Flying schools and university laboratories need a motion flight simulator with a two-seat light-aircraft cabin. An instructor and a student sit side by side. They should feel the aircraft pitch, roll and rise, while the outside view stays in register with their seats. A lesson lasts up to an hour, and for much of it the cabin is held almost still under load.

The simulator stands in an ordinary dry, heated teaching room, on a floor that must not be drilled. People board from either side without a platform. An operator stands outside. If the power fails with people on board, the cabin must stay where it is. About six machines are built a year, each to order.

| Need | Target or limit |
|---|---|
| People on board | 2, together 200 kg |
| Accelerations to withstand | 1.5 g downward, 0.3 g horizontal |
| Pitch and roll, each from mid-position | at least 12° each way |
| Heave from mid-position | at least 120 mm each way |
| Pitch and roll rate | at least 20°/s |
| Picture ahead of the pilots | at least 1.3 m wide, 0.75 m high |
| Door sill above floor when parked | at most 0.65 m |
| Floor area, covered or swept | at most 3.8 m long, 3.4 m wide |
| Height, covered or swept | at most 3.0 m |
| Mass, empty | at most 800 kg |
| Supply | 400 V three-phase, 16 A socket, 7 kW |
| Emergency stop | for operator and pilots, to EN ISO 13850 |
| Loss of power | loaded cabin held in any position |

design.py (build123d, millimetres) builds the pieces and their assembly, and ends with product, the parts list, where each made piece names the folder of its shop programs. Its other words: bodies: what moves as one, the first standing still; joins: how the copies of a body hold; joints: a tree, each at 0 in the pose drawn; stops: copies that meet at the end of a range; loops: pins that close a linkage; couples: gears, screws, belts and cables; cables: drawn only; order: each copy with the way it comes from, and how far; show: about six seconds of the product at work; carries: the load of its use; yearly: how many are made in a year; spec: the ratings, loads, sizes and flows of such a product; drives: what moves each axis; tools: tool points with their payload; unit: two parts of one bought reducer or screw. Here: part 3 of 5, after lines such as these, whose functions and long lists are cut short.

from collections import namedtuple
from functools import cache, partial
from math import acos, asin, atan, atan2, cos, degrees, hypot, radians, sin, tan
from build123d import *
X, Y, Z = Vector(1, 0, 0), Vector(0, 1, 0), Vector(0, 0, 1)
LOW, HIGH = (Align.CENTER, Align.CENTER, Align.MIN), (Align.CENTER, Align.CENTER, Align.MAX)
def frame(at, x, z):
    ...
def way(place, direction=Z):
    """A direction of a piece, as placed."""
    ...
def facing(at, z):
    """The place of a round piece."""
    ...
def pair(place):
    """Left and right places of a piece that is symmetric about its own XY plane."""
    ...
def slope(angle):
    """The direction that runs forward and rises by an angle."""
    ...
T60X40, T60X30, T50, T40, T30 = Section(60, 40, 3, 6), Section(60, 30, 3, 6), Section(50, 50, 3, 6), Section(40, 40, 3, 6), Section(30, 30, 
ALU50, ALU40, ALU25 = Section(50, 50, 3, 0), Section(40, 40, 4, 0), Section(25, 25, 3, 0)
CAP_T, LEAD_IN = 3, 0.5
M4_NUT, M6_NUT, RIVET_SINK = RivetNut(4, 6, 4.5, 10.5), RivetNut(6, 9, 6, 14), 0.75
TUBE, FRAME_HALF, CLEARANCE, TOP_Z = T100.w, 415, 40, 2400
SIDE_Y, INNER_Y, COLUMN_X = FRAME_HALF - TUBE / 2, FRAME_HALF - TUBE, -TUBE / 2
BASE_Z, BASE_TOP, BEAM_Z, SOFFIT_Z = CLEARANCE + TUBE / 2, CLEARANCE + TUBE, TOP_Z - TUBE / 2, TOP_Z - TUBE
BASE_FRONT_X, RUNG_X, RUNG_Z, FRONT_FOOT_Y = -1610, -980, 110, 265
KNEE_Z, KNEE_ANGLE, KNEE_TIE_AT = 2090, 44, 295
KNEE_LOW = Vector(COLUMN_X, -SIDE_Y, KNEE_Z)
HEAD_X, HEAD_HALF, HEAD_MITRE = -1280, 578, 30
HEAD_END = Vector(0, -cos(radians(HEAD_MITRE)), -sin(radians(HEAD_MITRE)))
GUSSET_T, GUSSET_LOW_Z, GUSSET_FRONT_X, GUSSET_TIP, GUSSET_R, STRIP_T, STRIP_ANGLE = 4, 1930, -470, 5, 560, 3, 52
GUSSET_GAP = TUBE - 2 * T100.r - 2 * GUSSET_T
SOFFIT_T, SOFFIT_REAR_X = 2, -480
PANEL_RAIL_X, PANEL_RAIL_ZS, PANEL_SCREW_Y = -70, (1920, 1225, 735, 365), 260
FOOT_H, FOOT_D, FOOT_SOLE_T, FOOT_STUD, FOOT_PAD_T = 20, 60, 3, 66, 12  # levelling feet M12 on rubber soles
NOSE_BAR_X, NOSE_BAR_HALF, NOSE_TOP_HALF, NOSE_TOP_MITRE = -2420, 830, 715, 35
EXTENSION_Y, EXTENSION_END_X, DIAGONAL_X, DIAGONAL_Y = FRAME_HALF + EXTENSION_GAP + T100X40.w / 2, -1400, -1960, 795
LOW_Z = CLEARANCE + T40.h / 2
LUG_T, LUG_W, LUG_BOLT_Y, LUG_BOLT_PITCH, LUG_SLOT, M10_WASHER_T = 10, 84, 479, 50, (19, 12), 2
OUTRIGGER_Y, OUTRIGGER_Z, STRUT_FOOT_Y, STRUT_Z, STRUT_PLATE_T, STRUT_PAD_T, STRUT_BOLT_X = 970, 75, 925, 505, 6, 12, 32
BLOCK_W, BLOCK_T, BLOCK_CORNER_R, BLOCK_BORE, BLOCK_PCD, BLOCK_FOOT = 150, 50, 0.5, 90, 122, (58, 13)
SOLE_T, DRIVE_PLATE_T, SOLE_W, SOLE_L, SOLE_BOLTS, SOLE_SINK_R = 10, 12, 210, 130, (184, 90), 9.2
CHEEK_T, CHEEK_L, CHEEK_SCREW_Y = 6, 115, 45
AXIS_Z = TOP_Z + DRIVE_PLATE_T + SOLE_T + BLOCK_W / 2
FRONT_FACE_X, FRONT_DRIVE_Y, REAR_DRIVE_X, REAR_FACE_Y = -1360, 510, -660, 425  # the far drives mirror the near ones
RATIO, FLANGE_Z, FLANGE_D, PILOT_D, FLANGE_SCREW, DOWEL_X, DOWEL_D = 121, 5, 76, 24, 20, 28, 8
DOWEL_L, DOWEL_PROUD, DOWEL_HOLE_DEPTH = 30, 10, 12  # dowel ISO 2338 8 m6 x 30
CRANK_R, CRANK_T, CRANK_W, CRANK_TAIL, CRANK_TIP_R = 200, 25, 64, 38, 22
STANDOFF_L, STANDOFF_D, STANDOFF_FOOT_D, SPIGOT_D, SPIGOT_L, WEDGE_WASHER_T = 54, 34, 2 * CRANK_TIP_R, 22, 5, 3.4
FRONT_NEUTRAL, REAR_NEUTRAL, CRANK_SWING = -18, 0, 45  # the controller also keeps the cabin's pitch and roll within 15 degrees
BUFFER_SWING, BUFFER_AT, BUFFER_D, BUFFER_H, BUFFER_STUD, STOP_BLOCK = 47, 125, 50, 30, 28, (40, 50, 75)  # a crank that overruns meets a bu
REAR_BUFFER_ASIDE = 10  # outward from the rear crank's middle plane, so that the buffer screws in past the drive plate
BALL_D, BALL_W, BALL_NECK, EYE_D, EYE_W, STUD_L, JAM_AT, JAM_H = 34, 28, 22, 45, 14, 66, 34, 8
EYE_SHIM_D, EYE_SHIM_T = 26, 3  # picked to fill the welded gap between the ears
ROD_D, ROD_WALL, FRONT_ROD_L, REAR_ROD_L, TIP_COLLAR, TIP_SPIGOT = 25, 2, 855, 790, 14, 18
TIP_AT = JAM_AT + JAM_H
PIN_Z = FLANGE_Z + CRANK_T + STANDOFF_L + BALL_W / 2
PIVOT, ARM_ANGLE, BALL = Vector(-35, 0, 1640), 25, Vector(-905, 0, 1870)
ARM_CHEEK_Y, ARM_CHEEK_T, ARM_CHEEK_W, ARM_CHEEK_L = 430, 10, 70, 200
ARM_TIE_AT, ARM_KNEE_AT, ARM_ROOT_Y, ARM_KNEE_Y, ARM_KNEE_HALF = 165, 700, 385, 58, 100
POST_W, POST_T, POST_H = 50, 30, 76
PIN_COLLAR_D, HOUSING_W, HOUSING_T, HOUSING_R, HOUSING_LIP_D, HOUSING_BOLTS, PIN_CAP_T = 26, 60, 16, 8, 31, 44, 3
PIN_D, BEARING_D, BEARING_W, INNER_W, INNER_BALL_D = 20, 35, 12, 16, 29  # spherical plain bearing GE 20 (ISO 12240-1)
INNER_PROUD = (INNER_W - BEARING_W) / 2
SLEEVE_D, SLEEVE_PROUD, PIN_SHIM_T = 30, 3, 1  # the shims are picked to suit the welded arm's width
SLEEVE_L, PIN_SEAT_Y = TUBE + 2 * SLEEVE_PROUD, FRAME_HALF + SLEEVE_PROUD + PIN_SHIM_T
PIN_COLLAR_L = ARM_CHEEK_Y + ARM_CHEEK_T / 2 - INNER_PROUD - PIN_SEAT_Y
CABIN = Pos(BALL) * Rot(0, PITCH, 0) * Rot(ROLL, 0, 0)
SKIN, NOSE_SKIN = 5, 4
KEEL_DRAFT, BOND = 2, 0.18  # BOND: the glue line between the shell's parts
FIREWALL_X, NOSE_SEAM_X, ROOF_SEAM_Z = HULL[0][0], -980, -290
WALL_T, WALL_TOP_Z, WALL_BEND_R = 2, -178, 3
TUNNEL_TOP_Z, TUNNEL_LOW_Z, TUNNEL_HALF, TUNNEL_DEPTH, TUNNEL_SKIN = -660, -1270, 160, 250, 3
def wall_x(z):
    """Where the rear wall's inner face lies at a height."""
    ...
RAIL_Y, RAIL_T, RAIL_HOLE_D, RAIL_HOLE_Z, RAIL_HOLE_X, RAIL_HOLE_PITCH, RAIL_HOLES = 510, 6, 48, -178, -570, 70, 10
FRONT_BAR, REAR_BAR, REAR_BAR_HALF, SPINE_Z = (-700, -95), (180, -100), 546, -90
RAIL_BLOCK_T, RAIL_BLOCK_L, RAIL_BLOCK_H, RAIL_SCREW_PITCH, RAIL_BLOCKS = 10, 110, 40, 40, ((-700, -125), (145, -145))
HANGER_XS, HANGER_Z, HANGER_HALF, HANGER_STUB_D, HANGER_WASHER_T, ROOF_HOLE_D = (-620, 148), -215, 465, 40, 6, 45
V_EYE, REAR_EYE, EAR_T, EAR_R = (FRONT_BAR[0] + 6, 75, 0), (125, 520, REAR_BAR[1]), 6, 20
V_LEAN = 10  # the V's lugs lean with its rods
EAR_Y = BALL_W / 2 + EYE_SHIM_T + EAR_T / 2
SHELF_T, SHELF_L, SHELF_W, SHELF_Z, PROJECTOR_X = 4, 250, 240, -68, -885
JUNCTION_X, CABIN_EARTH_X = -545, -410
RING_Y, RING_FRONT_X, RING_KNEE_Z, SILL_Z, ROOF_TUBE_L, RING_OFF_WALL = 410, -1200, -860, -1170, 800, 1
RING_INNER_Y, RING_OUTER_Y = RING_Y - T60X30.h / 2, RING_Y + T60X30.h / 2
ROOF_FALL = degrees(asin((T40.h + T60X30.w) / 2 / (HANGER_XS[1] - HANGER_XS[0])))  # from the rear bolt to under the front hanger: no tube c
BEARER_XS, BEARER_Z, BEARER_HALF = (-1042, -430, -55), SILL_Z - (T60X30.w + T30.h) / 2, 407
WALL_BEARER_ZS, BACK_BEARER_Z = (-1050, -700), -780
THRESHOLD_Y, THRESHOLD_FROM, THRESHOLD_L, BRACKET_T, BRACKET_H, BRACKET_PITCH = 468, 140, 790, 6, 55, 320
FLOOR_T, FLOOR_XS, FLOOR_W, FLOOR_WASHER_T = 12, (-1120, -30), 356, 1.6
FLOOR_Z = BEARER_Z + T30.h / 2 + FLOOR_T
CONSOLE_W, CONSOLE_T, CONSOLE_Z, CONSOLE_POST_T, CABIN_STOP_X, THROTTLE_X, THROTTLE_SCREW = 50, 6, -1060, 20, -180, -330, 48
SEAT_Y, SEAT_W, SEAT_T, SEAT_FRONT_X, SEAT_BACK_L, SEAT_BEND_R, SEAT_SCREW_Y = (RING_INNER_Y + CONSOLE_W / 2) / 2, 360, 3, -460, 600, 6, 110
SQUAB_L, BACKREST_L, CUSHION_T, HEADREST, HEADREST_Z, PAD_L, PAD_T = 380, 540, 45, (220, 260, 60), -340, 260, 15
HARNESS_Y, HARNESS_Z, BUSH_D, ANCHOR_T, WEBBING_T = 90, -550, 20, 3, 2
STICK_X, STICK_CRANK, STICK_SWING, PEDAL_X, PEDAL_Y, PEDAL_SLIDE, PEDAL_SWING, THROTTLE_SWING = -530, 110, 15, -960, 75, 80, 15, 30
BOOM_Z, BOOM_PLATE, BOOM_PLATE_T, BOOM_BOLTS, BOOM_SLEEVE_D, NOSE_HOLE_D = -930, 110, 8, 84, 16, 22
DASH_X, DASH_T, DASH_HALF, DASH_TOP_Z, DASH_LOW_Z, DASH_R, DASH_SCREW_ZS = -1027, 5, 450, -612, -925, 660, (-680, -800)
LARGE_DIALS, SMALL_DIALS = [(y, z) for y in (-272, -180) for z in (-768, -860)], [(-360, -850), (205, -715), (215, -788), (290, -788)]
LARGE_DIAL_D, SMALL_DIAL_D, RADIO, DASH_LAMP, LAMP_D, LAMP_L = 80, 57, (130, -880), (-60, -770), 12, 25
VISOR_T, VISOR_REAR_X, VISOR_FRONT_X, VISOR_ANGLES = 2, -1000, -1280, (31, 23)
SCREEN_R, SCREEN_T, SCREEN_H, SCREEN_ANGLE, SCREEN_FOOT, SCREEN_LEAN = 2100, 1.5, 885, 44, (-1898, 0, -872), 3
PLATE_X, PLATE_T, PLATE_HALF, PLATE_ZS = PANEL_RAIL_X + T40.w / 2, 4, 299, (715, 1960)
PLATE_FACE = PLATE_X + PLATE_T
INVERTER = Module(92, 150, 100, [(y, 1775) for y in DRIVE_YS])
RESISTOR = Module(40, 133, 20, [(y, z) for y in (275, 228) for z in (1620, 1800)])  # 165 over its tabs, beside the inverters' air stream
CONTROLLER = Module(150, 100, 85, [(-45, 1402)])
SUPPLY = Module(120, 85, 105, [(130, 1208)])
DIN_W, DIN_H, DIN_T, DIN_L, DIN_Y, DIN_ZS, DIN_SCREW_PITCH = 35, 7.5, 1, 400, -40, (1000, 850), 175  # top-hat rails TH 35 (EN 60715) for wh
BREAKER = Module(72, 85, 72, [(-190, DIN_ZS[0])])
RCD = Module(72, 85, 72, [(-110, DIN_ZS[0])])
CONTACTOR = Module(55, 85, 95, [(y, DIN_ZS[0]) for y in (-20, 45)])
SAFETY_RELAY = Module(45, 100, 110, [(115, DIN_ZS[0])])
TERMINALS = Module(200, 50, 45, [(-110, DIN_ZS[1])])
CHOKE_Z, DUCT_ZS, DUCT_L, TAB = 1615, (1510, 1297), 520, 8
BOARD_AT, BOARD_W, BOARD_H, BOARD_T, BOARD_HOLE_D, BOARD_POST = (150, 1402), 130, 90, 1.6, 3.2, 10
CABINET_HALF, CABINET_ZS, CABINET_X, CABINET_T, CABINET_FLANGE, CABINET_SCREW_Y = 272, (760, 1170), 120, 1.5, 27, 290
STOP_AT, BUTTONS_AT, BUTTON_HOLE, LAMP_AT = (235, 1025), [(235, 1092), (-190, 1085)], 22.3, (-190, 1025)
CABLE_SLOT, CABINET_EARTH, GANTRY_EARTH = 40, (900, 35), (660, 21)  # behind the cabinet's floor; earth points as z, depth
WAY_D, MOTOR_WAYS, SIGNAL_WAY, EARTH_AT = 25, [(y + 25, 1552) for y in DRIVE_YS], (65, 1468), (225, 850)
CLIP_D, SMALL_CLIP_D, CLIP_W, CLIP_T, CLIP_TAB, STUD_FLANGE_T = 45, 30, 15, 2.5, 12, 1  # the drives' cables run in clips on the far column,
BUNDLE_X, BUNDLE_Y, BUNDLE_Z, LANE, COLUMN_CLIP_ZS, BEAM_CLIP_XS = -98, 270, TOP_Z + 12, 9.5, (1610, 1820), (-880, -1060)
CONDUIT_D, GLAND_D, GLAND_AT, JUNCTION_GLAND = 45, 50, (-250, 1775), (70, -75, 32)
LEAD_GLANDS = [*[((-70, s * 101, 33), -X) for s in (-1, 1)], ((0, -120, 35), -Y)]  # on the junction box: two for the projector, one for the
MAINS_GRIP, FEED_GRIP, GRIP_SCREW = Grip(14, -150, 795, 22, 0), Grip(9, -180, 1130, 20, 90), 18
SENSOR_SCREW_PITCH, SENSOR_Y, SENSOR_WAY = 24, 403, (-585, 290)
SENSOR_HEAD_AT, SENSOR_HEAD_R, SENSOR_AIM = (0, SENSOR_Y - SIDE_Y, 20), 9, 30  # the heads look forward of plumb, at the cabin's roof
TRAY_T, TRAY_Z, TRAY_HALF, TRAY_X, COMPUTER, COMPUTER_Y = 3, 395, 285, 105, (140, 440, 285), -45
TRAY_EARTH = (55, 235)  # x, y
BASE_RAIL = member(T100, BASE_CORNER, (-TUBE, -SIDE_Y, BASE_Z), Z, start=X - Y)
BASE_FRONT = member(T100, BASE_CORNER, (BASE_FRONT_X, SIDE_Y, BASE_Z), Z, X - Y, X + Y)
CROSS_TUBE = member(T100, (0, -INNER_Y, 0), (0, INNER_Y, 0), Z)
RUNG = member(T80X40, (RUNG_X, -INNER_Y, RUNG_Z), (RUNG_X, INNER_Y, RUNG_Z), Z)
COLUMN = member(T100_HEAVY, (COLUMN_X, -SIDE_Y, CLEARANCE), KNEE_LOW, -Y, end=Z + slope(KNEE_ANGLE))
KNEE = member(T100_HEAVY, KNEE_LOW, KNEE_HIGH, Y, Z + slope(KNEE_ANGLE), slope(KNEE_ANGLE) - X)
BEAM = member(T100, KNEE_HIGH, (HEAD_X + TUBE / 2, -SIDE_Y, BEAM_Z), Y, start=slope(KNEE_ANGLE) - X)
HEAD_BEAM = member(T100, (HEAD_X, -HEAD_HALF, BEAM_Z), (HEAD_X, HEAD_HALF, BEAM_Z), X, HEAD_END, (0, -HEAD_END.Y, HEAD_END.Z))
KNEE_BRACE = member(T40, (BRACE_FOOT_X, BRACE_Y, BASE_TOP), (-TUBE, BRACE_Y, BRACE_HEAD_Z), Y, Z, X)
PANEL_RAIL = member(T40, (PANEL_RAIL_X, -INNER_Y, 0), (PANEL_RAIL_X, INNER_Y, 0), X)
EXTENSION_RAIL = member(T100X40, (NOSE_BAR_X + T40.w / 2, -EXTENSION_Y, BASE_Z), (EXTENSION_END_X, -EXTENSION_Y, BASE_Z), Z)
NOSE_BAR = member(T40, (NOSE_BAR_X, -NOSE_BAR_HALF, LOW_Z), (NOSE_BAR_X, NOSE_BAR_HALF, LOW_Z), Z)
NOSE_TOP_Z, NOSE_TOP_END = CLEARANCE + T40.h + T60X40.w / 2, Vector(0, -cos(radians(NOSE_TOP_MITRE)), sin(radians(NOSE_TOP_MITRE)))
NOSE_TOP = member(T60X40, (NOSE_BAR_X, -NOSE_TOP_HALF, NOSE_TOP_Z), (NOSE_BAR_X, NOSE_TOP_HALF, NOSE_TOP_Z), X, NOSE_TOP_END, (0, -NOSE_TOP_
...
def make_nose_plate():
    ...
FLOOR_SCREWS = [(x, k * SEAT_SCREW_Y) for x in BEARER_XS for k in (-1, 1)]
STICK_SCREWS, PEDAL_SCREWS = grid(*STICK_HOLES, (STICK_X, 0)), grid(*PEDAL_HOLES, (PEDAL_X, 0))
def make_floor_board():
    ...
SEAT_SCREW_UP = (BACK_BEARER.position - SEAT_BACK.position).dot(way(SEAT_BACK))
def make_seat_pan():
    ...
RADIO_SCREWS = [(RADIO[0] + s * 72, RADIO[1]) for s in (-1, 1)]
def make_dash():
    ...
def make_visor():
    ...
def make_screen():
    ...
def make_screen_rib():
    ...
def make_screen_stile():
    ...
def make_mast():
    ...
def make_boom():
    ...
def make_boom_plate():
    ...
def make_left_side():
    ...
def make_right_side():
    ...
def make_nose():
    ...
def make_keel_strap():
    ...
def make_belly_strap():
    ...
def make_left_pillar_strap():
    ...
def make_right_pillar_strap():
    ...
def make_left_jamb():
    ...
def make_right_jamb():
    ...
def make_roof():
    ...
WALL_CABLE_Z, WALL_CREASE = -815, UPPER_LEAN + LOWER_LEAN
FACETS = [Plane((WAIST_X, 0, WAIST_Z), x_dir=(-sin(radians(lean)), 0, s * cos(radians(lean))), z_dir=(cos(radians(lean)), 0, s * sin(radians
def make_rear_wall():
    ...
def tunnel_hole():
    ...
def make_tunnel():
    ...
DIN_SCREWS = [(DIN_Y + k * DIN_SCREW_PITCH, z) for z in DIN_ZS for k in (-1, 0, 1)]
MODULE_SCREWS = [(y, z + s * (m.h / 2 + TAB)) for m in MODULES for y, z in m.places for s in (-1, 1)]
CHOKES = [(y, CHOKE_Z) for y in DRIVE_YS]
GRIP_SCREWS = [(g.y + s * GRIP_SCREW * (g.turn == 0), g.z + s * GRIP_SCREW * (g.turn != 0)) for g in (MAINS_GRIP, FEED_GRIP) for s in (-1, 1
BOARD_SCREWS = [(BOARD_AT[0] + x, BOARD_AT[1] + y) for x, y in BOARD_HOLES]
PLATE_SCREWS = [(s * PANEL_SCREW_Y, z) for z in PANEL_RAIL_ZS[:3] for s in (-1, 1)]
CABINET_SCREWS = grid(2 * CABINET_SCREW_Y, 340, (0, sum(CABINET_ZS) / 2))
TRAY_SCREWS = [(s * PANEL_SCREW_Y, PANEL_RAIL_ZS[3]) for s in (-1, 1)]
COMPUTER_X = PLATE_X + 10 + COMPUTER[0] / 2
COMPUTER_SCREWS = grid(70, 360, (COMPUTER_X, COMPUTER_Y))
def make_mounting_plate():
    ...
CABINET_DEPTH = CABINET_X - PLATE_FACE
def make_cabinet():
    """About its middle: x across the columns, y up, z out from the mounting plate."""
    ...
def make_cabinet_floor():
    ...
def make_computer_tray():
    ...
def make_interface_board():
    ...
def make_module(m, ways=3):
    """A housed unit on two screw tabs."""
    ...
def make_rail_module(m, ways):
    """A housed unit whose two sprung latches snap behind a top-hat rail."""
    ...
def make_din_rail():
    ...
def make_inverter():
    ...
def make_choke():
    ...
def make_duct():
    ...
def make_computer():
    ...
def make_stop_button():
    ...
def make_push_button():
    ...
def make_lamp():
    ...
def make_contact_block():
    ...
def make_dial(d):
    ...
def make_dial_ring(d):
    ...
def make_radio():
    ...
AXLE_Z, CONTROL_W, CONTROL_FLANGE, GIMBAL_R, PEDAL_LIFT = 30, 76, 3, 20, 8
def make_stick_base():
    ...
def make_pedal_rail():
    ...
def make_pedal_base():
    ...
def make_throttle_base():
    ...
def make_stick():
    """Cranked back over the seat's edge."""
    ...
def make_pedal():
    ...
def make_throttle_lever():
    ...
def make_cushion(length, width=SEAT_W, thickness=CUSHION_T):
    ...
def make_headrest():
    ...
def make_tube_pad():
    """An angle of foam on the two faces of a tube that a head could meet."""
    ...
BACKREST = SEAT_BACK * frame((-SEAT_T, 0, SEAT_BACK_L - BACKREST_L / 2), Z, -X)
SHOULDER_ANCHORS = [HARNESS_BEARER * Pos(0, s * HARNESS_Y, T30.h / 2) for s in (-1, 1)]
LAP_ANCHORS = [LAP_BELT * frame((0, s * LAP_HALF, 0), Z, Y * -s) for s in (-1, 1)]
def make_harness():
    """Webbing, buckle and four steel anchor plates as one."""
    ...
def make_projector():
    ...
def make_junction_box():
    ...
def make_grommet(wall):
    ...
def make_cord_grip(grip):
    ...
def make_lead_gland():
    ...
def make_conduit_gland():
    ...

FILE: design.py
def make_levelling_foot():
    with BuildPart() as foot:
        add(turned([(0, FOOT_SOLE_T - FOOT_H), (FOOT_D / 2, FOOT_SOLE_T - FOOT_H), (FOOT_D / 2, -14), (12, -10), (5, -10), (5, -7), (6, -7), (6, FOOT_STUD - 1), (5, FOOT_STUD), (0, FOOT_STUD)]))
        with BuildSketch():
            RegularPolygon(8.5, 6, major_radius=False)
        extrude(amount=-7)
    return foot.part


def make_cable_clip(d):
    """A P-clip about its bundle, which runs along y; its tab lies on the face below."""
    r = d / 2 + CLIP_T
    with BuildPart() as clip:
        with BuildSketch(Plane.XZ):
            Circle(r)
            with Locations((0, -r)):
                Rectangle(r + CLIP_TAB + 8, CLIP_T, align=Align.MIN)
            Circle(d / 2, mode=Mode.SUBTRACT)
        extrude(amount=CLIP_W / 2, both=True)
        with Locations(clip_foot(d)):
            Hole(4, 2 * CLIP_T)
    return clip.part


def clip_foot(d):
    return Pos(d / 2 + CLIP_T + CLIP_TAB, 0, -d / 2 - CLIP_T)


def weld_stud(d, length):
    flange = d / 2 + 0.75
    return turned([(0, 0), (flange, 0), (flange, STUD_FLANGE_T), (d / 2, STUD_FLANGE_T), (d / 2, length - 0.5), (d / 2 - 0.5, length), (0, length)])


LUG_REACH, LUG_BARREL_Z, TONGUE_T, LOCK_WASHER_T = 18, 2.6, 0.8, 0.9


def make_earth_lug():
    with BuildPart() as lug:
        with BuildSketch():
            Circle(4.25)
            Rectangle(LUG_REACH, 3, align=(Align.MAX, Align.CENTER))
            Circle(2.15, mode=Mode.SUBTRACT)
        extrude(amount=TONGUE_T)
        with Locations(facing((-LUG_REACH, 0, LUG_BARREL_Z), X)):
            Cylinder(2.5, 11, align=LOW)  # crimp barrel
    return lug.part


def make_board_post():
    with BuildPart() as post:
        with BuildSketch():
            RegularPolygon(2.75, 6, major_radius=False)
        extrude(amount=BOARD_POST)
        Cylinder(1.5, 6, align=HIGH)
        with Locations((0, 0, BOARD_POST)):
            Hole(1.5, 7)
    return post.part


# ---- Standard fasteners
CAP_HEADS = {3: (5.5, 2.5), 4: (7, 3), 5: (8.5, 4), 6: (10, 5), 8: (13, 6), 10: (16, 8), 12: (18, 10), 16: (24, 14)}  # head, key
BUTTON_HEADS = {4: (7.6, 2.2, 2.5), 6: (10.5, 3.3, 4)}  # head, height, key
HEXAGONS = {4: 7, 6: 10, 8: 13, 10: 16, 12: 18, 16: 24}


def screw(profile, d, length, top, key):
    with BuildPart() as part:
        add(turned([(0, -length), (d / 2 - 0.5, -length), (d / 2, 0.5 - length), *profile, (0, top)]))
        with BuildSketch(Plane.XY.offset(top)):
            RegularPolygon(key / 2, 6, major_radius=False)
        extrude(amount=-d / 3, mode=Mode.SUBTRACT)
    return part.part


@cache
def cap_screw(d, length):
    head, key = CAP_HEADS[d]
    return screw([(d / 2, 0), (head / 2, 0), (head / 2, 0.9 * d), (head / 2 - d / 10, d)], d, length, d, key)


@cache
def button_screw(d, length):
    head, high, key = BUTTON_HEADS[d]
    return screw([(d / 2, 0), (head / 2, 0), (head / 2, 0.15 * high), (0.4 * head, 0.65 * high), (0.25 * head, high)], d, length, high, key)


def rivet_nut(size):
    """Without the collar that setting folds up behind the wall."""
    d, body, neck, length = size
    return turned([(d / 2, -length), (body / 2 - 0.4, -length), (body / 2, 0.4 - length), (body / 2, -RIVET_SINK), (body / 2 + RIVET_SINK, 0), (0.6 * d, 0), (0.6 * d, -neck), (d / 2, -neck)])


def sunk_screw(d, length):
    return screw([(d / 2, -0.62 * d), (1.12 * d, 0)], d, length, 0, 5)


def hex_bolt(d, length, high):
    with BuildPart() as bolt:
        with BuildSketch():
            RegularPolygon(HEXAGONS[d] / 2, 6, major_radius=False)
        extrude(amount=high)
        Cylinder(d / 2, length, align=HIGH)
    return bolt.part


@cache
def nut(d, high, collar=0):
    with BuildPart() as part:
        with BuildSketch():
            RegularPolygon(HEXAGONS[d] / 2, 6, major_radius=False)
        extrude(amount=high)
        Cylinder(0.46 * HEXAGONS[d], high + collar, align=LOW)
        Cylinder(d / 2, high + collar, align=LOW, mode=Mode.SUBTRACT)
    return part.part


# ---- Places: frame
HEAD_CAPS = pair(frame(Vector(HEAD_X, -HEAD_HALF, BEAM_Z) + HEAD_END * CAP_T / 2, X, HEAD_END))
NOSE_CAPS = pair(frame(Vector(NOSE_BAR_X, -NOSE_TOP_HALF, NOSE_TOP_Z) + NOSE_TOP_END * CAP_T / 2, X, NOSE_TOP_END))
KNEE_TIE = KNEE_LOW + slope(KNEE_ANGLE) * KNEE_TIE_AT + Y * SIDE_Y
CROSS_TUBES = [Pos(at) * Rot(0, turn - 90, 0) * CROSS_TUBE.place for at, turn in (((COLUMN_X, 0, BASE_Z), 0), (KNEE_TIE, KNEE_ANGLE), ((REAR_DRIVE_X, 0, BEAM_Z), 0))]
GUSSET_AT = gusset_arc()[2]
GUSSETS = [frame((GUSSET_AT.X, s * SIDE_Y + k * (GUSSET_GAP + GUSSET_T) / 2, GUSSET_AT.Y), X, -Y) for s in (-1, 1) for k in (-1, 1)]
GUSSET_STRIPS = [frame((GUSSET_AT.X, s * SIDE_Y, GUSSET_AT.Y), X + Z, -Y) for s in (-1, 1)]
PAD_FEET = [(x, s * y) for x, y in ((BASE_FRONT_X, FRONT_FOOT_Y), (COLUMN_X, SIDE_Y)) for s in (-1, 1)]
BLOCK_FEET_AT = [(x, s * (y + T40.w / 2), z) for x, y, z in ((NOSE_BAR_X, NOSE_BAR_HALF, LOW_Z), (COLUMN_X, OUTRIGGER_Y, OUTRIGGER_Z)) for s in (-1, 1)]
LUGS, EXTENSION_LUGS = (pair(frame((EXTENSION_END_X + k * LUG_T, -FRAME_HALF - LUG_W / 2, BASE_Z), Y, X)) for k in (1.5, 0.5))

LUG_BOLTS = [facing((EXTENSION_END_X - M10_WASHER_T, s * LUG_BOLT_Y, BASE_Z + k * LUG_BOLT_PITCH / 2), -X) for s in (-1, 1) for k in (-1, 1)]
STRUT_PADS = [frame((COLUMN_X, s * (FRAME_HALF + STRUT_PAD_T / 2), z), X, Y * s) for s in (-1, 1) for z in (OUTRIGGER_Z, STRUT_Z)]
STRUT_PLATES = [p * Pos(0, 0, (STRUT_PAD_T + STRUT_PLATE_T) / 2) for p in STRUT_PADS]
STRUT_SCREWS = [p * Pos(k * STRUT_BOLT_X, 0, STRUT_PLATE_T / 2) for p in STRUT_PLATES for k in (-1, 1)]
FLIP = Rot(180, 0, 0)

# ---- Places: drives and rods
Drive = namedtuple("Drive", "name place hand neutral angle crank pin eye eye_axis")


def drive(name, at, out, hand, neutral, rod, eye, eye_axis):
    """A drive, with its crank at the angle above level at which its rod reaches the cabin's eye."""
    place, eye = frame(at, Z.cross(out), out), (CABIN * Pos(eye)).position
    u, v, w = (place.inverse() * Pos(eye)).position - Z * PIN_Z
    angle = degrees(atan2(v, hand * u) + acos((u * u + v * v + w * w + CRANK_R ** 2 - rod ** 2) / (2 * CRANK_R * hypot(u, v))))
    crank = place * Rot(0, 0, angle if hand > 0 else 180 - angle)
    return Drive(name, place, hand, neutral, angle, crank, (crank * Pos(CRANK_R, 0, PIN_Z)).position, eye, way(CABIN, eye_axis))


V_LUGS = Pos(V_EYE[0], 0, V_EYE[2]) * Rot(0, V_LEAN, 0)
DRIVES = [
    drive("front left", (FRONT_FACE_X, -FRONT_DRIVE_Y, AXIS_Z), -X, 1, FRONT_NEUTRAL, FRONT_ROD_L, (V_EYE[0], -V_EYE[1], V_EYE[2]), way(V_LUGS, -X)),
    drive("front right", (FRONT_FACE_X, FRONT_DRIVE_Y, AXIS_Z), -X, -1, FRONT_NEUTRAL, FRONT_ROD_L, V_EYE, way(V_LUGS, -X)),
    drive("rear left", (REAR_DRIVE_X, -REAR_FACE_Y, AXIS_Z), -Y, -1, REAR_NEUTRAL, REAR_ROD_L, (REAR_EYE[0], -REAR_EYE[1], REAR_EYE[2]), -Y),
    drive("rear right", (REAR_DRIVE_X, REAR_FACE_Y, AXIS_Z), Y, 1, REAR_NEUTRAL, REAR_ROD_L, REAR_EYE, Y),
]
MOUNTS, CRANKS = [d.place for d in DRIVES], [d.crank for d in DRIVES]
SOLES = [p * frame((0, -BLOCK_W / 2 - SOLE_T / 2, -SOLE_L / 2), X, Y) for p in MOUNTS]
CHEEKS = [(p * frame((s * (BLOCK_W + CHEEK_T) / 2, 0, 0), -Z, X), s) for p in MOUNTS[:2] for s in (-1, 1)]
CHEEK_SCREWS = [p * facing((BLOCK_T / 2, y, s * CHEEK_T / 2), Z * s) for p, s in CHEEKS for y in (0, CHEEK_SCREW_Y)]
SOLE_SCREWS = [p * facing((x, -BLOCK_W / 2 - SOLE_T + 0.24, z), -Y) for p in MOUNTS for x, z in BLOCK_FEET]
MOUNT_SCREWS = [p * Pos(x, y, SOLE_T / 2) for p in SOLES for x, y in grid(*SOLE_BOLTS)]
REDUCER_SCREWS = [p * Pos(x, y, -BLOCK_SINK) for p in MOUNTS for x, y in BLOCK_SCREWS]
FLANGE_SCREWS = [p * Pos(x, y, FLANGE_Z + CRANK_T) for p in CRANKS for x, y in CRANK_SCREWS]  # class 12.9, tightened to 75 N m
CRANK_BOLTS = [p * Pos(CRANK_R, 0, PIN_Z + BALL_W / 2 + WEDGE_WASHER_T) for p in CRANKS]  # class 12.9, tightened to 200 N m


def buffer_seat(d, aside):
    """The foot of a crank's buffer, which lies flat against the crank's lower edge where they meet."""
    taper = degrees(atan((CRANK_W / 2 - CRANK_TIP_R) / (CRANK_R - CRANK_TAIL)))
    crank = d.place * Pos(0, 0, FLANGE_Z + CRANK_T / 2 + aside) * Rot(0, 90 - 90 * d.hand, 0) * Rot(0, 0, d.neutral - BUFFER_SWING)
    seat = crank * Pos(CRANK_TAIL, -CRANK_W / 2) * Rot(0, 0, taper) * Pos(BUFFER_AT - CRANK_TAIL, -BUFFER_H)
    return facing(seat.position, way(seat, Y))


BUFFERS = [buffer_seat(d, aside) for d, aside in zip(DRIVES, (0, 0, REAR_BUFFER_ASIDE, REAR_BUFFER_ASIDE))]
STOP_BLOCKS = [frame(p.position - way(p) * STOP_BLOCK[0] / 2 - way(d.place) * out, way(p), way(d.place))
               for d, p, out in zip(DRIVES, BUFFERS, (BUFFER_OUT, BUFFER_OUT, REAR_BUFFER_OUT, REAR_BUFFER_OUT))]


def rod_end(at, toward, axis):
    """A rod end whose stud points toward a place, its eye as square to the bolt as the rod lets it be."""
    back = (at - toward).normalized()
    return frame(at, axis.cross(back), back)


ROD_ENDS = [p for d in DRIVES for p in (rod_end(d.pin, d.eye, way(d.place)), rod_end(d.eye, d.pin, d.eye_axis))]
ROD_BALLS = [p for d in DRIVES for p in (facing(d.pin, way(d.place)), facing(d.eye, d.eye_axis))]
CABIN_BALLS = [*ROD_BALLS[1::2], facing(BALL, way(CABIN, -Y))]
EYE_BOLTS, EYE_NUTS = ([p * turn * Pos(0, 0, EAR_Y + EAR_T / 2) for p in CABIN_BALLS] for turn in (Rot(0, 0, 0), FLIP))
EYE_SHIMS = [p * turn * Pos(0, 0, BALL_W / 2) for p in CABIN_BALLS for turn in (Rot(0, 0, 0), FLIP)]

# ---- Places: swing arm
ARM_CHEEKS = [frame(on_arm(0, s * ARM_CHEEK_Y), slope(ARM_ANGLE), Y * s) for s in (-1, 1)]
PIVOT_PINS = [frame(on_arm(0, s * PIN_SEAT_Y), slope(ARM_ANGLE), Y * s) for s in (-1, 1)]
SLEEVES = [p * Pos(0, 0, -PIN_SHIM_T - SLEEVE_L) for p in PIVOT_PINS]
HOUSINGS = [p * Pos(0, 0, PIN_COLLAR_L + INNER_PROUD) for p in PIVOT_PINS]
HOUSING_SCREWS = [p * Pos(x, y, HOUSING_T) for p in HOUSINGS for x, y in grid(HOUSING_BOLTS, HOUSING_BOLTS)]
PIN_CAPS = [p * q for p in PIVOT_PINS for q in (FLIP * Pos(0, 0, PIN_SHIM_T + SLEEVE_L), Pos(0, 0, PIN_COLLAR_L + INNER_W))]
TUBE_CAPS = [frame(on_arm(ARM_KNEE_AT, s * (ARM_KNEE_HALF + CAP_T / 2)), slope(ARM_ANGLE), Y * s) for s in (-1, 1)]
BAR_CAPS = [CABIN * frame((REAR_BAR[0], s * (REAR_BAR_HALF + CAP_T / 2), REAR_BAR[1]), X, Y * s) for s in (-1, 1)]
POST, ARM_EYE = Pos(BALL + Z * ARM_EYE_H), frame(BALL, X, -Y)


# ---- Places: cabin
def upright(x, y, z):
    """A plate that stands lengthwise in the cabin."""
    return CABIN * frame((x, y, z), X, -Y)


def rail_blocks(x, z):
    return [upright(x, s * (RAIL_Y - RAIL_BLOCK_T / 2), z) for s in (-1, 1)]


def in_rings(tube):
    return [CABIN * Pos(0, s * RING_Y, 0) * tube.place for s in (-1, 1)]


def in_cabin(places):
    return [CABIN * place for place in places]


def tube_pads(tube, along):
    return in_cabin(pair(Pos(0, -RING_Y, 0) * tube.place * frame((along, -T60X30.w / 2, T60X30.h / 2), Y, -X)))


FRONT_HANGER = CABIN * Pos(HANGER_XS[0], 0, HANGER_Z) * Rot(0, -ROOF_FALL, 0)
HANGER_ENDS = [p * frame((0, s * (RAIL_Y - SPACER_L), 0), X, Y * s) for p in (FRONT_HANGER, CABIN * Pos(RING_TOP)) for s in (-1, 1)]
HANGER_BOLTS = [p * Pos(0, 0, SPACER_L + RAIL_T + HANGER_WASHER_T) for p in HANGER_ENDS]  # class 8.8, tightened to 170 N m on bare steel
RAIL_SCREW_PLACES = [CABIN * facing((x, s * (RAIL_Y + RAIL_T), z), Y * s) for s in (-1, 1) for x, z in RAIL_SCREWS]
WALL_BEARERS = [p * Rot(0, -90, 0) * WALL_BEARER.place for p in (BACK_BEARER, *[behind_wall(T30.w / 2, z) for z in WALL_BEARER_ZS])]
BRACKETS = [p for k in (-1, 0, 1) for p in pair(THRESHOLD.place * frame((THRESHOLD_L / 2 + k * BRACKET_PITCH, -T30.w / 2, THRESHOLD_Y - RING_OUTER_Y), -Z, X))]
TUBE_PADS = tube_pads(ROOF_TUBE, 50 + PAD_L / 2) + tube_pads(SHOULDER_POST, SHOULDER_POST.length - 50 - PAD_L / 2)
SEATS = [CABIN * Pos(0, s * SEAT_Y, 0) for s in (-1, 1)]
STICKS, PEDALS = ([p * Pos(x, 0, FLOOR_Z) for p in SEATS] for x in (STICK_X, PEDAL_X))
PEDAL_AXLES = [p * Pos(0, s * PEDAL_Y, PEDAL_LIFT + AXLE_Z) for p in PEDALS for s in (-1, 1)]
CONTROL_SCREWS = [p * Pos(x, y, FLOOR_Z + CONTROL_FLANGE) for p in SEATS for x, y in STICK_SCREWS + PEDAL_SCREWS]
FLOOR_STACKS = dict(zip(BEARER_XS, (FLOOR_WASHER_T, SEAT_T, SEAT_T)))
FLOOR_SCREW_PLACES = [p * Pos(x, y, FLOOR_Z + FLOOR_STACKS[x]) for p in SEATS for x, y in FLOOR_SCREWS]
FLOOR_WASHERS = [p * FLIP * Pos(0, 0, FLOOR_T + CONTROL_FLANGE) for p in CONTROL_SCREWS] + [p * Pos(x, y, FLOOR_Z) for p in SEATS for x, y in FLOOR_SCREWS[:2]]
BACK_SCREWS = [p * SEAT_BACK * facing((-SEAT_T, k * SEAT_SCREW_Y, SEAT_SCREW_UP), -X) for p in SEATS for k in (-1, 1)]
HEADRESTS = [p * frame((wall_x(HEADREST_Z), 0, HEADREST_Z), FACETS[0].x_dir, -FACETS[0].z_dir) for p in SEATS]
ANCHOR_BUSHES = [p * q for p in SEATS for q in SHOULDER_ANCHORS] + [p * q for p, q in zip(SEATS, LAP_ANCHORS)]
HARNESS_SCREWS = [p * q * Pos(0, 0, ANCHOR_T + M10_WASHER_T) for p in SEATS for q in SHOULDER_ANCHORS + LAP_ANCHORS]
DASH = CABIN * frame((DASH_X + DASH_T, 0, 0), Y, X)
THROTTLE = CABIN * Pos(THROTTLE_X, 0, CONSOLE_Z)
SCREEN_AXIS = CABIN * SCREEN * Pos(SCREEN_R, 0, 0) * Rot(0, 0, 180)
BOOM_SCREWS = [CABIN * facing((FIREWALL_X - BOOM_PLATE_T, y, z), -X) for y, z in grid(BOOM_BOLTS, BOOM_BOLTS, (0, BOOM_Z))]
TUNNEL = CABIN * behind_wall(-WALL_T - BOND, TUNNEL_TOP_Z) * frame((0, 0, 0), -Z, X)
SPINE_TOP = SPINE_Z + T60X30.h / 2
PROJECTOR_SCREW_PLACES = [CABIN * facing((x, y, SHELF_Z - SHELF_T / 2), -Z) for x, y in PROJECTOR_SCREWS]

# ---- Places: electrics
PANEL = frame((PLATE_FACE, 0, 0), Y, X)
BUTTONS = [PANEL * Pos(y, z, CABINET_DEPTH) for y, z in (STOP_AT, *BUTTONS_AT)] + [CABIN * Pos(CABIN_STOP_X, 0, CONSOLE_Z)]
CONTACTS = [p * Pos(0, 0, -t) for p, t in zip(BUTTONS, (CABINET_T, CABINET_T, CABINET_T, CONSOLE_T))]
LAMPS = [PANEL * Pos(*LAMP_AT, CABINET_DEPTH), DASH * Pos(DASH_LAMP)]
UNIT_SCREWS = [PANEL * Pos(y, z, lift) for places, lift in ((DIN_SCREWS, DIN_T), (MODULE_SCREWS + CHOKES + GRIP_SCREWS, 2), (CABINET_SCREWS, CABINET_T)) for y, z in places]
PANEL_WAYS = [PANEL * Pos(y, z, -PLATE_T / 2) for y, z in (*MOTOR_WAYS, SIGNAL_WAY)]
SHEET_WAYS = [*[Pos(SENSOR_WAY[0], s * SENSOR_WAY[1], SOFFIT_Z - SOFFIT_T / 2) * FLIP for s in (-1, 1)], CABIN * behind_wall(0, WALL_CABLE_Z) * facing((WALL_T / 2, 0, 0), -X)]
TUNNEL_WAY = TUNNEL * tunnel_hole() * Pos(0, 0, -TUNNEL_SKIN / 2)
GLAND = PANEL * Pos(*GLAND_AT, -PLATE_T) * FLIP
SENSORS = [frame((REAR_DRIVE_X, s * SIDE_Y, SOFFIT_Z - SOFFIT_T), X * -s, -Z) for s in (-1, 1)]
SENSOR_HEADS = [facing((p * Pos(SENSOR_HEAD_AT)).position, slope(SENSOR_AIM - 90)) for p in SENSORS]
HUB_FACE_X = BEARER_XS[0] - T60X30.h / 2
JUNCTION = CABIN * Pos(JUNCTION_X, 0, SPINE_TOP)
EARTHS = [PANEL * Pos(EARTH_AT), CABIN * Pos(CABIN_EARTH_X, 0, SPINE_TOP), Pos(*TRAY_EARTH, TRAY_Z),
          *[PANEL * frame((y, *at), -Y * s, -X) for y, at, s in ((CABINET_HALF - CABINET_T, CABINET_EARTH, -1), (INNER_Y - STUD_FLANGE_T, GANTRY_EARTH, 1))]]
EARTH_SCREWS = [p * Pos(0, 0, TONGUE_T + LOCK_WASHER_T) for p in EARTHS]
GLANDS = [JUNCTION * facing(*gland) for gland in LEAD_GLANDS]
RAIL_NUTS = [PANEL * Pos(y, z, -PLATE_T) for y, z in PLATE_SCREWS + TRAY_SCREWS]
CRADLE_NUTS = [*[p * Pos(x, y, FLOOR_Z - FLOOR_T) for p in SEATS for x, y in FLOOR_SCREWS], *[p * Pos(0, 0, -SEAT_T) for p in BACK_SCREWS], *[DASH * Pos(0, z, -DASH_T) for z in DASH_SCREW_ZS]]
SPINE_NUTS = [CABIN * Pos(x, 0, SPINE_TOP) for x in JUNCTION_SCREWS]
HUB_NUTS = [CABIN * facing((HUB_FACE_X, 0, z), -X) for z in HUB_SCREW_ZS]
RISER_Y, TOP_RUN_Y, UNDER_KNEE = INNER_Y - CLIP_D / 2 - CLIP_T, INNER_Y - SMALL_CLIP_D / 2 - CLIP_T, (TUBE + CLIP_D) / 2 + CLIP_T
CLIPS = [*[frame((BUNDLE_X, RISER_Y, z), X, -Y) for z in COLUMN_CLIP_ZS], frame(KNEE_TIE + Y * BUNDLE_Y + slope(KNEE_ANGLE - 90) * UNDER_KNEE, -Y, slope(KNEE_ANGLE - 90))]
SMALL_CLIPS = [frame((x, TOP_RUN_Y, BUNDLE_Z), -Z, -Y) for x in BEAM_CLIP_XS]
CLIP_STUDS = [p * clip_foot(d) for places, d in ((CLIPS, CLIP_D), (SMALL_CLIPS, SMALL_CLIP_D)) for p in places]


def on_panel(places, lift=0):
    return [PANEL * Pos(y, z, lift) for y, z in places]


def copies(places, piece):
    return [place * piece for place in places]


if __name__ == "__main__":
    assembly = Compound(children=[
        *copies(pair(BASE_RAIL.place), make_base_rail()),  # Base rail
        BASE_FRONT.place * make_base_front(),  # Base front-1
        RUNG.place * make_rung(),  # Rung-1
        *copies(CROSS_TUBES, make_cross_tube()),  # Cross tube
        *copies([Pos(0, k * SIDE_Y, 0) * COLUMN.place for k in (0, 2)], make_column()),  # Column
        *copies(SLEEVES, make_pivot_sleeve()),  # Pivot sleeve
        *copies(STRUT_PADS, make_strut_pad()),  # Strut pad
        *copies(pair(KNEE.place), make_knee()),  # Knee
        *copies(pair(BEAM.place), make_beam()),  # Beam
        HEAD_BEAM.place * make_head_beam(),  # Head beam-1
        *copies(HEAD_CAPS, make_head_cap()),  # Head cap
        *copies(GUSSETS, make_gusset()),  # Gusset
        *copies(GUSSET_STRIPS, make_gusset_strip()),  # Gusset strip
        *copies(pair(KNEE_BRACE.place), make_knee_brace()),  # Knee brace
        Pos(HEAD_X, 0, SOFFIT_Z - SOFFIT_T / 2) * make_soffit(),  # Soffit-1
        *copies([p * Pos(0, 0, -(SOLE_T + DRIVE_PLATE_T) / 2) for p in SOLES], make_drive_plate()),  # Drive plate
        *copies([Pos(0, 0, z) * PANEL_RAIL.place for z in PANEL_RAIL_ZS], make_panel_rail()),  # Panel rail
        *copies([Pos(x, y, CLEARANCE - FOOT_PAD_T / 2) for x, y in PAD_FEET], make_foot_pad()),  # Foot pad
        *copies(LUGS, make_lug()),  # Lug
        *copies(EXTENSION_LUGS, make_extension_lug()),  # Extension lug
        *copies([Pos(0, k * EXTENSION_Y, 0) * EXTENSION_RAIL.place for k in (0, 2)], make_extension_rail()),  # Extension rail
        NOSE_BAR.place * make_nose_bar(),  # Nose bar-1
        NOSE_TOP.place * make_nose_top(),  # Nose top-1
        *copies(NOSE_CAPS, make_nose_cap()),  # Nose cap
        *copies(pair(DIAGONAL.place), make_diagonal()),  # Diagonal
        *copies([Pos(at) for at in BLOCK_FEET_AT], make_foot_block()),  # Foot block
        *copies([OUTRIGGER.place, pair(OUTRIGGER.place)[1] * FLIP], make_outrigger()),  # Outrigger
        *copies(pair(STRUT.place), make_strut()),  # Strut
        *copies(STRUT_PLATES, make_strut_plate()),  # Strut plate
        *copies(STRUT_SCREWS, cap_screw(10, 16)),  # Strut screw
        *copies(LUG_BOLTS, cap_screw(10, 35)),  # Lug bolt
        *copies([p * FLIP for p in LUG_BOLTS], ring(10.5, 20, 0, M10_WASHER_T)),  # Lug washer
        *copies([p * FLIP * Pos(0, 0, M10_WASHER_T + 2 * LUG_T) for p in LUG_BOLTS], nut(10, 8.4, 3)),  # Lug nut
        *copies([Pos(*at[:2], FOOT_H) for at in PAD_FEET + BLOCK_FEET_AT], make_levelling_foot()),  # Levelling foot
        *copies([Pos(*at[:2]) for at in PAD_FEET + BLOCK_FEET_AT], Cylinder(FOOT_D / 2, FOOT_SOLE_T, align=LOW)),  # Foot sole
        *copies([Pos(x, y, CLEARANCE - FOOT_PAD_T) * FLIP for x, y in PAD_FEET] + [Pos(x, y, z - T40.h / 2) * FLIP for x, y, z in BLOCK_FEET_AT], nut(12, 6)),  # Foot nut
        *copies(MOUNTS, make_drive_block()),  # Drive block
        *copies(SOLES, make_sole()),  # Sole
        *copies(SOLE_SCREWS, sunk_screw(8, 25)),  # Sole screw
        *copies(MOUNT_SCREWS, cap_screw(8, 20)),  # Mount screw
        *copies([p for p, _ in CHEEKS], make_drive_cheek()),  # Drive cheek
        *copies(CHEEK_SCREWS, button_screw(6, 14)),  # Cheek screw
        *copies(REDUCER_SCREWS, cap_screw(8, 55)),  # Reducer screw
        *copies(MOUNTS, make_reducer_case()),  # Reducer case
        *copies(CRANKS, make_reducer_output()),  # Reducer output
        *copies(CRANKS, make_cycloid_discs()),  # Cycloid discs
        *copies(MOUNTS, make_reducer_cam()),  # Reducer cam
        *copies([p * q for p in MOUNTS for q in (Pos(0, 0, -16) * FLIP, Pos(0, 0, -58))], make_output_bearing()),  # Output bearing
        *copies(MOUNTS, make_output_seal()),  # Output seal
        *copies(MOUNTS, make_motor_housing()),  # Motor housing
        *copies(MOUNTS, make_motor_stator()),  # Motor stator
        *copies(MOUNTS, make_motor_rotor()),  # Motor rotor
        *copies([p * Pos(0, 0, z) for p in MOUNTS for z in (-122, -249)], make_motor_bearing()),  # Motor bearing
        *copies(MOUNTS, make_motor_brake()),  # Motor brake
        *copies(MOUNTS, make_motor_encoder()),  # Motor encoder
        *copies(MOUNTS, make_motor_fan()),  # Motor fan
        *copies(MOUNTS, make_motor_cowl()),  # Motor cowl
        *copies([p * Pos(0, 0, FLANGE_Z) for p in CRANKS], make_crank()),  # Crank
        *copies([p * Pos(DOWEL_X, 0, FLANGE_Z - DOWEL_PROUD) for p in CRANKS], make_crank_dowel()),  # Crank dowel
        *copies(FLANGE_SCREWS, cap_screw(10, 40)),  # Crank screw
        *copies([p * Pos(CRANK_R, 0, FLANGE_Z + CRANK_T) for p in CRANKS], make_stand_off()),  # Stand off
        *copies(CRANK_BOLTS, cap_screw(16, 110)),  # Crank bolt
        *copies(CRANK_BOLTS, ring(17, 25.4, -WEDGE_WASHER_T, 0)),  # Crank washer
        *copies(STOP_BLOCKS[:2], make_stop_block()),  # Stop block
        *copies(STOP_BLOCKS[2:], make_rear_stop_block()),  # Rear stop block
        *copies(BUFFERS, make_crank_buffer()),  # Crank buffer
        *copies(ROD_ENDS, make_rod_end()),  # Rod end
        *copies(ROD_BALLS, make_rod_ball()),  # Rod ball
        *copies([p * FLIP * Pos(0, 0, JAM_AT) for p in ROD_ENDS], nut(16, JAM_H)),  # Jam nut
        *copies([p * FLIP * Pos(0, 0, TIP_AT) for p in ROD_ENDS], make_rod_tip()),  # Rod tip
        *copies([p * FLIP for p in ROD_ENDS[0:4:2]], make_front_rod()),  # Front rod
        *copies([p * FLIP for p in ROD_ENDS[4:8:2]], make_rear_rod()),  # Rear rod

        *copies(EYE_SHIMS, ring(16.2, EYE_SHIM_D, 0, EYE_SHIM_T)),  # Eye shim
        *copies(EYE_BOLTS, cap_screw(16, 70)),  # Eye bolt
        *copies(EYE_NUTS, nut(16, 14.8, 4.8)),  # Eye nut
        *copies(ARM_CHEEKS, make_arm_cheek()),  # Arm cheek
        ARM_TIE.place * make_arm_tie(),  # Arm tie-1
        *copies(pair(ARM_LEG.place), make_arm_leg()),  # Arm leg
        ARM_KNEE.place * make_arm_knee(),  # Arm knee-1
        ARM_NOSE.place * make_arm_nose(),  # Arm nose-1
        *copies(TUBE_CAPS, make_tube_cap()),  # Tube cap
        *copies(BAR_CAPS, make_tube_cap()),  # Roof bar cap
        POST * make_arm_post(),  # Arm post-1
        POST * Pos(0, 0, POST_H) * hex_bolt(16, 20, 10),  # Post bolt-1
        ARM_EYE * make_arm_eye(),  # Arm eye-1
        ARM_EYE * make_eye_ring(),  # Eye ring-1
        CABIN_BALLS[4] * make_rod_ball(),  # Eye ball-1
        *copies(PIVOT_PINS, make_pivot_pin()),  # Pivot pin
        *copies(PIVOT_PINS, ring(PIN_D + 0.1, 28, -PIN_SHIM_T, 0)),  # Pin shim
        *copies(PIN_CAPS, make_pin_cap()),  # Pin cap
        *copies([p * Pos(0, 0, PIN_CAP_T) for p in PIN_CAPS], cap_screw(8, 16)),  # Pin screw
        *copies(HOUSINGS, make_bearing_housing()),  # Bearing housing
        *copies(HOUSINGS, make_inner_ring()),  # Inner ring
        *copies(HOUSINGS, make_outer_ring()),  # Outer ring
        *copies(HOUSING_SCREWS, cap_screw(6, 25)),  # Housing screw
        CABIN * ROOF_FRONT_BAR.place * make_roof_front_bar(),  # Roof front bar-1
        CABIN * ROOF_REAR_BAR.place * make_roof_rear_bar(),  # Roof rear bar-1
        CABIN * SPINE.place * make_spine(),  # Spine-1
        *copies(rail_blocks(*RAIL_BLOCKS[0]), make_front_rail_block()),  # Front rail block
        *copies(rail_blocks(*RAIL_BLOCKS[1]), make_rail_block()),  # Rail block
        CABIN * V_LUGS * frame((EAR_Y, 0, 0), Y, X) * make_v_ear(),  # V ear-1
        CABIN * V_LUGS * frame((-EAR_Y, 0, 0), Y, X) * make_tall_v_ear(),  # Tall V ear-1
        *copies([CABIN * frame((REAR_EYE[0], s * REAR_EYE[1] + k * EAR_Y, REAR_EYE[2]), Z, -Y) for s in (-1, 1) for k in (-1, 1)], make_rod_ear()),  # Rod ear
        *copies([upright(0, s * EAR_Y, 0) for s in (-1, 1)], make_arm_ear()),  # Arm ear
        CABIN * Pos(SHELF_X, 0, SHELF_Z) * make_projector_shelf(),  # Projector shelf-1
        *copies([upright(0, s * (RAIL_Y + RAIL_T / 2), 0) for s in (-1, 1)], make_side_rail()),  # Side rail
        *copies(RAIL_SCREW_PLACES, cap_screw(8, 16)),  # Rail screw
        *copies(HANGER_BOLTS, hex_bolt(16, 60, 10)),  # Hanger bolt
        *copies(HANGER_BOLTS, ring(17, 40, -HANGER_WASHER_T, 0)),  # Hanger washer
        *copies(HANGER_ENDS, make_hanger_spacer()),  # Hanger spacer
        FRONT_HANGER * HANGER.place * make_hanger(),  # Hanger-1
        *copies(HANGER_ENDS[:2], make_hanger_end()),  # Hanger end
        *copies(HANGER_ENDS[2:], make_hanger_block()),  # Hanger block
        *copies(in_rings(PILLAR), make_pillar()),  # Pillar
        *copies(in_rings(TOE_POST), make_toe_post()),  # Toe post
        *copies(in_rings(SILL), make_sill()),  # Sill
        *copies(in_rings(HEEL_POST), make_heel_post()),  # Heel post
        *copies(in_rings(SHOULDER_POST), make_shoulder_post()),  # Shoulder post
        *copies(in_rings(ROOF_TUBE), make_roof_tube()),  # Roof tube
        *copies(RAIL_NUTS + CRADLE_NUTS + SPINE_NUTS, rivet_nut(M6_NUT)),  # Rivet nut
        *copies([*HUB_NUTS, EARTHS[1]], rivet_nut(M4_NUT)),  # Small rivet nut
        *copies([CABIN * Pos(x, 0, BEARER_Z) * BEARER.place for x in BEARER_XS], make_bearer()),  # Bearer
        *copies(in_cabin(WALL_BEARERS), make_wall_bearer()),  # Wall bearer
        CABIN * HARNESS_BEARER * WALL_BEARER.place * make_harness_bearer(),  # Harness bearer-1
        *copies(ANCHOR_BUSHES, make_anchor_bush()),  # Anchor bush
        CABIN * NOSE_BEARER.place * make_nose_bearer(),  # Nose bearer-1
        *copies(in_cabin(pair(THRESHOLD.place)), make_threshold()),  # Threshold
        *copies(in_cabin(BRACKETS), make_threshold_bracket()),  # Threshold bracket
        *copies([CABIN * Pos(x, 0, CONSOLE_FOOT_Z) for x in BEARER_XS[1:]], make_console_post()),  # Console post
        CABIN * Pos(0, 0, CONSOLE_Z - CONSOLE_T / 2) * make_console(),  # Console-1
        CABIN * DASH_POST.place * make_dash_post(),  # Dash post-1
        CABIN * NOSE_STUB.place * make_nose_stub(),  # Nose stub-1
        CABIN * frame((FIREWALL_X + SKIN + BOOM_PLATE_T / 2, 0, BOOM_Z), Y, X) * make_nose_plate(),  # Nose plate-1
        *copies([p * Pos(0, 0, FLOOR_Z - FLOOR_T / 2) for p in SEATS], make_floor_board()),  # Floor board
        *copies(FLOOR_SCREW_PLACES, button_screw(6, 30)),  # Floor screw
        *copies(FLOOR_WASHERS, ring(6.4, 18, 0, FLOOR_WASHER_T)),  # Floor washer
        *copies(SEATS, make_seat_pan()),  # Seat pan
        *copies(BACK_SCREWS, button_screw(6, 16)),  # Back screw
        *copies([p * Pos(SEAT_FRONT_X + SQUAB_L / 2, 0, FLOOR_Z + SEAT_T) for p in SEATS], make_cushion(SQUAB_L)),  # Squab
        *copies([p * BACKREST for p in SEATS], make_cushion(BACKREST_L)),  # Backrest
        *copies(HEADRESTS, make_headrest()),  # Headrest
        *copies(TUBE_PADS, make_tube_pad()),  # Tube pad
        *copies(SEATS, make_harness()),  # Harness
        *copies(HARNESS_SCREWS, hex_bolt(10, 25, 6.4)),  # Harness screw
        *copies([p * FLIP for p in HARNESS_SCREWS], ring(10.5, 20, 0, M10_WASHER_T)),  # Harness washer
        *copies(STICKS, make_stick_base()),  # Stick base
        *copies([p * Pos(0, 0, AXLE_Z) for p in STICKS], make_stick()),  # Stick
        *copies(PEDALS, make_pedal_rail()),  # Pedal rail
        *copies([p * Pos(0, 0, PEDAL_LIFT) for p in PEDALS], make_pedal_base()),  # Pedal base
        *copies(PEDAL_AXLES, make_pedal()),  # Pedal
        *copies(CONTROL_SCREWS, button_screw(6, 25)),  # Control screw
        *copies([p * Pos(0, 0, FLOOR_WASHER_T) for p in FLOOR_WASHERS[:16]], nut(6, 5.2, 1.8)),  # Control nut
        THROTTLE * make_throttle_base(),  # Throttle base-1
        THROTTLE * Pos(0, 0, AXLE_Z) * make_throttle_lever(),  # Throttle lever-1
        *copies([THROTTLE * Pos(s * THROTTLE_SCREW, 0, CONTROL_FLANGE) for s in (-1, 1)], button_screw(6, 10)),  # Throttle screw
        DASH * Pos(0, 0, -DASH_T / 2) * make_dash(),  # Dash-1
        CABIN * frame(((VISOR_REAR_X + VISOR_FRONT_X) / 2, 0, DASH_TOP_Z - DASH_R), Z, X) * make_visor(),  # Visor-1
        *copies([DASH * Pos(0, z) for z in DASH_SCREW_ZS], button_screw(6, 20)),  # Dash screw
        *copies([DASH * Pos(p) for p in LARGE_DIALS], make_dial(LARGE_DIAL_D)),  # Large dial
        *copies([DASH * Pos(*p, -DASH_T) for p in LARGE_DIALS], make_dial_ring(LARGE_DIAL_D)),  # Large dial ring
        *copies([DASH * Pos(p) for p in SMALL_DIALS], make_dial(SMALL_DIAL_D)),  # Small dial
        *copies([DASH * Pos(*p, -DASH_T) for p in SMALL_DIALS], make_dial_ring(SMALL_DIAL_D)),  # Small dial ring
        DASH * Pos(RADIO) * make_radio(),  # Radio-1
        *copies([DASH * Pos(*p, 4) for p in RADIO_SCREWS], cap_screw(4, 8)),  # Radio screw
        CABIN * Pos(0, -BOND / 2, 0) * make_left_side(),  # Left side-1
        CABIN * Pos(0, BOND / 2, 0) * make_right_side(),  # Right side-1
        CABIN * make_nose(),  # Nose-1
        CABIN * make_roof(),  # Roof-1
        CABIN * make_keel_strap(),  # Keel strap-1
        CABIN * make_belly_strap(),  # Belly strap-1
        CABIN * make_left_pillar_strap(),  # Left pillar strap-1
        CABIN * make_right_pillar_strap(),  # Right pillar strap-1
        CABIN * make_left_jamb(),  # Left jamb-1
        CABIN * make_right_jamb(),  # Right jamb-1
        CABIN * make_rear_wall(),  # Rear wall-1
        TUNNEL * make_tunnel(),  # Tunnel-1
        SCREEN_AXIS * Pos(0, 0, SCREEN_H / 2) * make_screen(),  # Screen-1
        *copies([SCREEN_AXIS * Pos(0, 0, z) for z in (ALU25.h / 2, SCREEN_H - ALU25.h / 2)], make_screen_rib()),  # Screen rib
        *copies([SCREEN_AXIS * Rot(0, 0, s * (SCREEN_ANGLE / 2 - 0.35)) * Pos(RIB_R, 0, 0) * STILE.place for s in (-1, 1)], make_screen_stile()),  # Screen stile
        CABIN * MAST.place * make_mast(),  # Mast-1
        CABIN * BOOM.place * make_boom(),  # Boom-1
        CABIN * frame((FIREWALL_X - BOOM_PLATE_T / 2, 0, BOOM_Z), Y, X) * make_boom_plate(),  # Boom plate-1
        *copies(BOOM_SCREWS, cap_screw(8, 25)),  # Boom screw
        *copies([p * Pos(0, 0, -BOOM_PLATE_T) for p in BOOM_SCREWS], ring(8.4, BOOM_SLEEVE_D, -SKIN, 0)),  # Boom sleeve
        CABIN * Pos(PROJECTOR_X, 0, SHELF_Z + SHELF_T / 2) * make_projector(),  # Projector-1
        *copies(PROJECTOR_SCREW_PLACES, cap_screw(5, 12)),  # Projector screw
        JUNCTION * make_junction_box(),  # Junction box-1
        *copies([p * Pos(0, 0, 3) for p in SPINE_NUTS], button_screw(6, 16)),  # Junction screw
        PANEL * Pos(0, 0, -PLATE_T / 2) * make_mounting_plate(),  # Mounting plate-1
        *copies(on_panel(PLATE_SCREWS) + on_panel(TRAY_SCREWS, TRAY_T - PLATE_T), button_screw(6, 20)),  # Plate screw
        *copies(on_panel(INVERTER.places), make_inverter()),  # Inverter
        *copies(on_panel(RESISTOR.places), make_module(RESISTOR, 1)),  # Braking resistor
        *copies(on_panel(CHOKES), make_choke()),  # Choke
        *copies(on_panel([(0, z) for z in DUCT_ZS]), make_duct()),  # Duct
        *copies(on_panel(CONTROLLER.places), make_module(CONTROLLER, 8)),  # Controller
        *copies(on_panel(SUPPLY.places), make_module(SUPPLY, 5)),  # Supply
        *copies(on_panel([(DIN_Y, z) for z in DIN_ZS]), make_din_rail()),  # DIN rail
        *copies(on_panel(BREAKER.places), make_rail_module(BREAKER, 4)),  # Breaker
        *copies(on_panel(RCD.places), make_rail_module(RCD, 4)),  # Residual current breaker
        *copies(on_panel(CONTACTOR.places), make_rail_module(CONTACTOR, 4)),  # Contactor
        *copies(on_panel(SAFETY_RELAY.places), make_rail_module(SAFETY_RELAY, 4)),  # Safety relay
        *copies(on_panel(TERMINALS.places), make_rail_module(TERMINALS, 24)),  # Terminals
        *copies(UNIT_SCREWS, cap_screw(4, 6)),  # Unit screw
        *copies(on_panel(BOARD_SCREWS), make_board_post()),  # Board post
        PANEL * Pos(*BOARD_AT, BOARD_POST) * make_interface_board(),  # Interface board-1
        *copies(on_panel(BOARD_SCREWS, BOARD_POST + BOARD_T), cap_screw(3, 6)),  # Board screw
        PANEL * Pos(0, sum(CABINET_ZS) / 2) * make_cabinet(),  # Cabinet-1
        PANEL * frame((0, CABINET_ZS[0] + 2 * CABINET_T, 0), X, Y) * make_cabinet_floor(),  # Cabinet floor-1
        *copies(LAMPS, make_lamp()),  # Lamp
        *copies([p * FLIP * Pos(0, 0, t) for p, t in zip(LAMPS, (CABINET_T, DASH_T))], nut(LAMP_D, 3)),  # Lamp nut
        *copies(BUTTONS[::3], make_stop_button()),  # Stop button
        *copies(BUTTONS[1:3], make_push_button()),  # Push button
        *copies(CONTACTS, make_contact_block()),  # Contact block
        make_computer_tray(),  # Computer tray-1
        Pos(COMPUTER_X, COMPUTER_Y, TRAY_Z) * make_computer(),  # Computer-1
        *copies([facing((x, y, TRAY_Z - TRAY_T), -Z) for x, y in COMPUTER_SCREWS], button_screw(6, 10)),  # Computer screw
        *copies(PANEL_WAYS, make_grommet(PLATE_T)),  # Plate grommet
        *copies(SHEET_WAYS, make_grommet(SOFFIT_T)),  # Sheet grommet
        TUNNEL_WAY * make_grommet(TUNNEL_SKIN),  # Tunnel grommet-1
        *copies(GLANDS, make_lead_gland()),  # Cable gland
        PANEL * Pos(MAINS_GRIP.y, MAINS_GRIP.z) * Rot(0, 0, MAINS_GRIP.turn) * make_cord_grip(MAINS_GRIP),  # Mains cord grip-1
        PANEL * Pos(FEED_GRIP.y, FEED_GRIP.z) * Rot(0, 0, FEED_GRIP.turn) * make_cord_grip(FEED_GRIP),  # Feed cord grip-1
        GLAND * make_conduit_gland(),  # Conduit gland-1
        PANEL * Pos(GLAND_AT) * ring(GLAND_D, 60, 0, 6),  # Gland nut-1
        *copies(EARTHS, make_earth_lug()),  # Earth lug
        *copies([p * Pos(0, 0, TONGUE_T) for p in EARTHS], ring(4.1, 7.6, 0, LOCK_WASHER_T)),  # Lock washer
        EARTH_SCREWS[0] * cap_screw(4, 6),  # Earth screw-1
        *copies(EARTH_SCREWS[1:4], cap_screw(4, 12)),  # Long earth screw
        EARTHS[4] * Pos(0, 0, -STUD_FLANGE_T) * weld_stud(4, 10),  # Earth stud-1
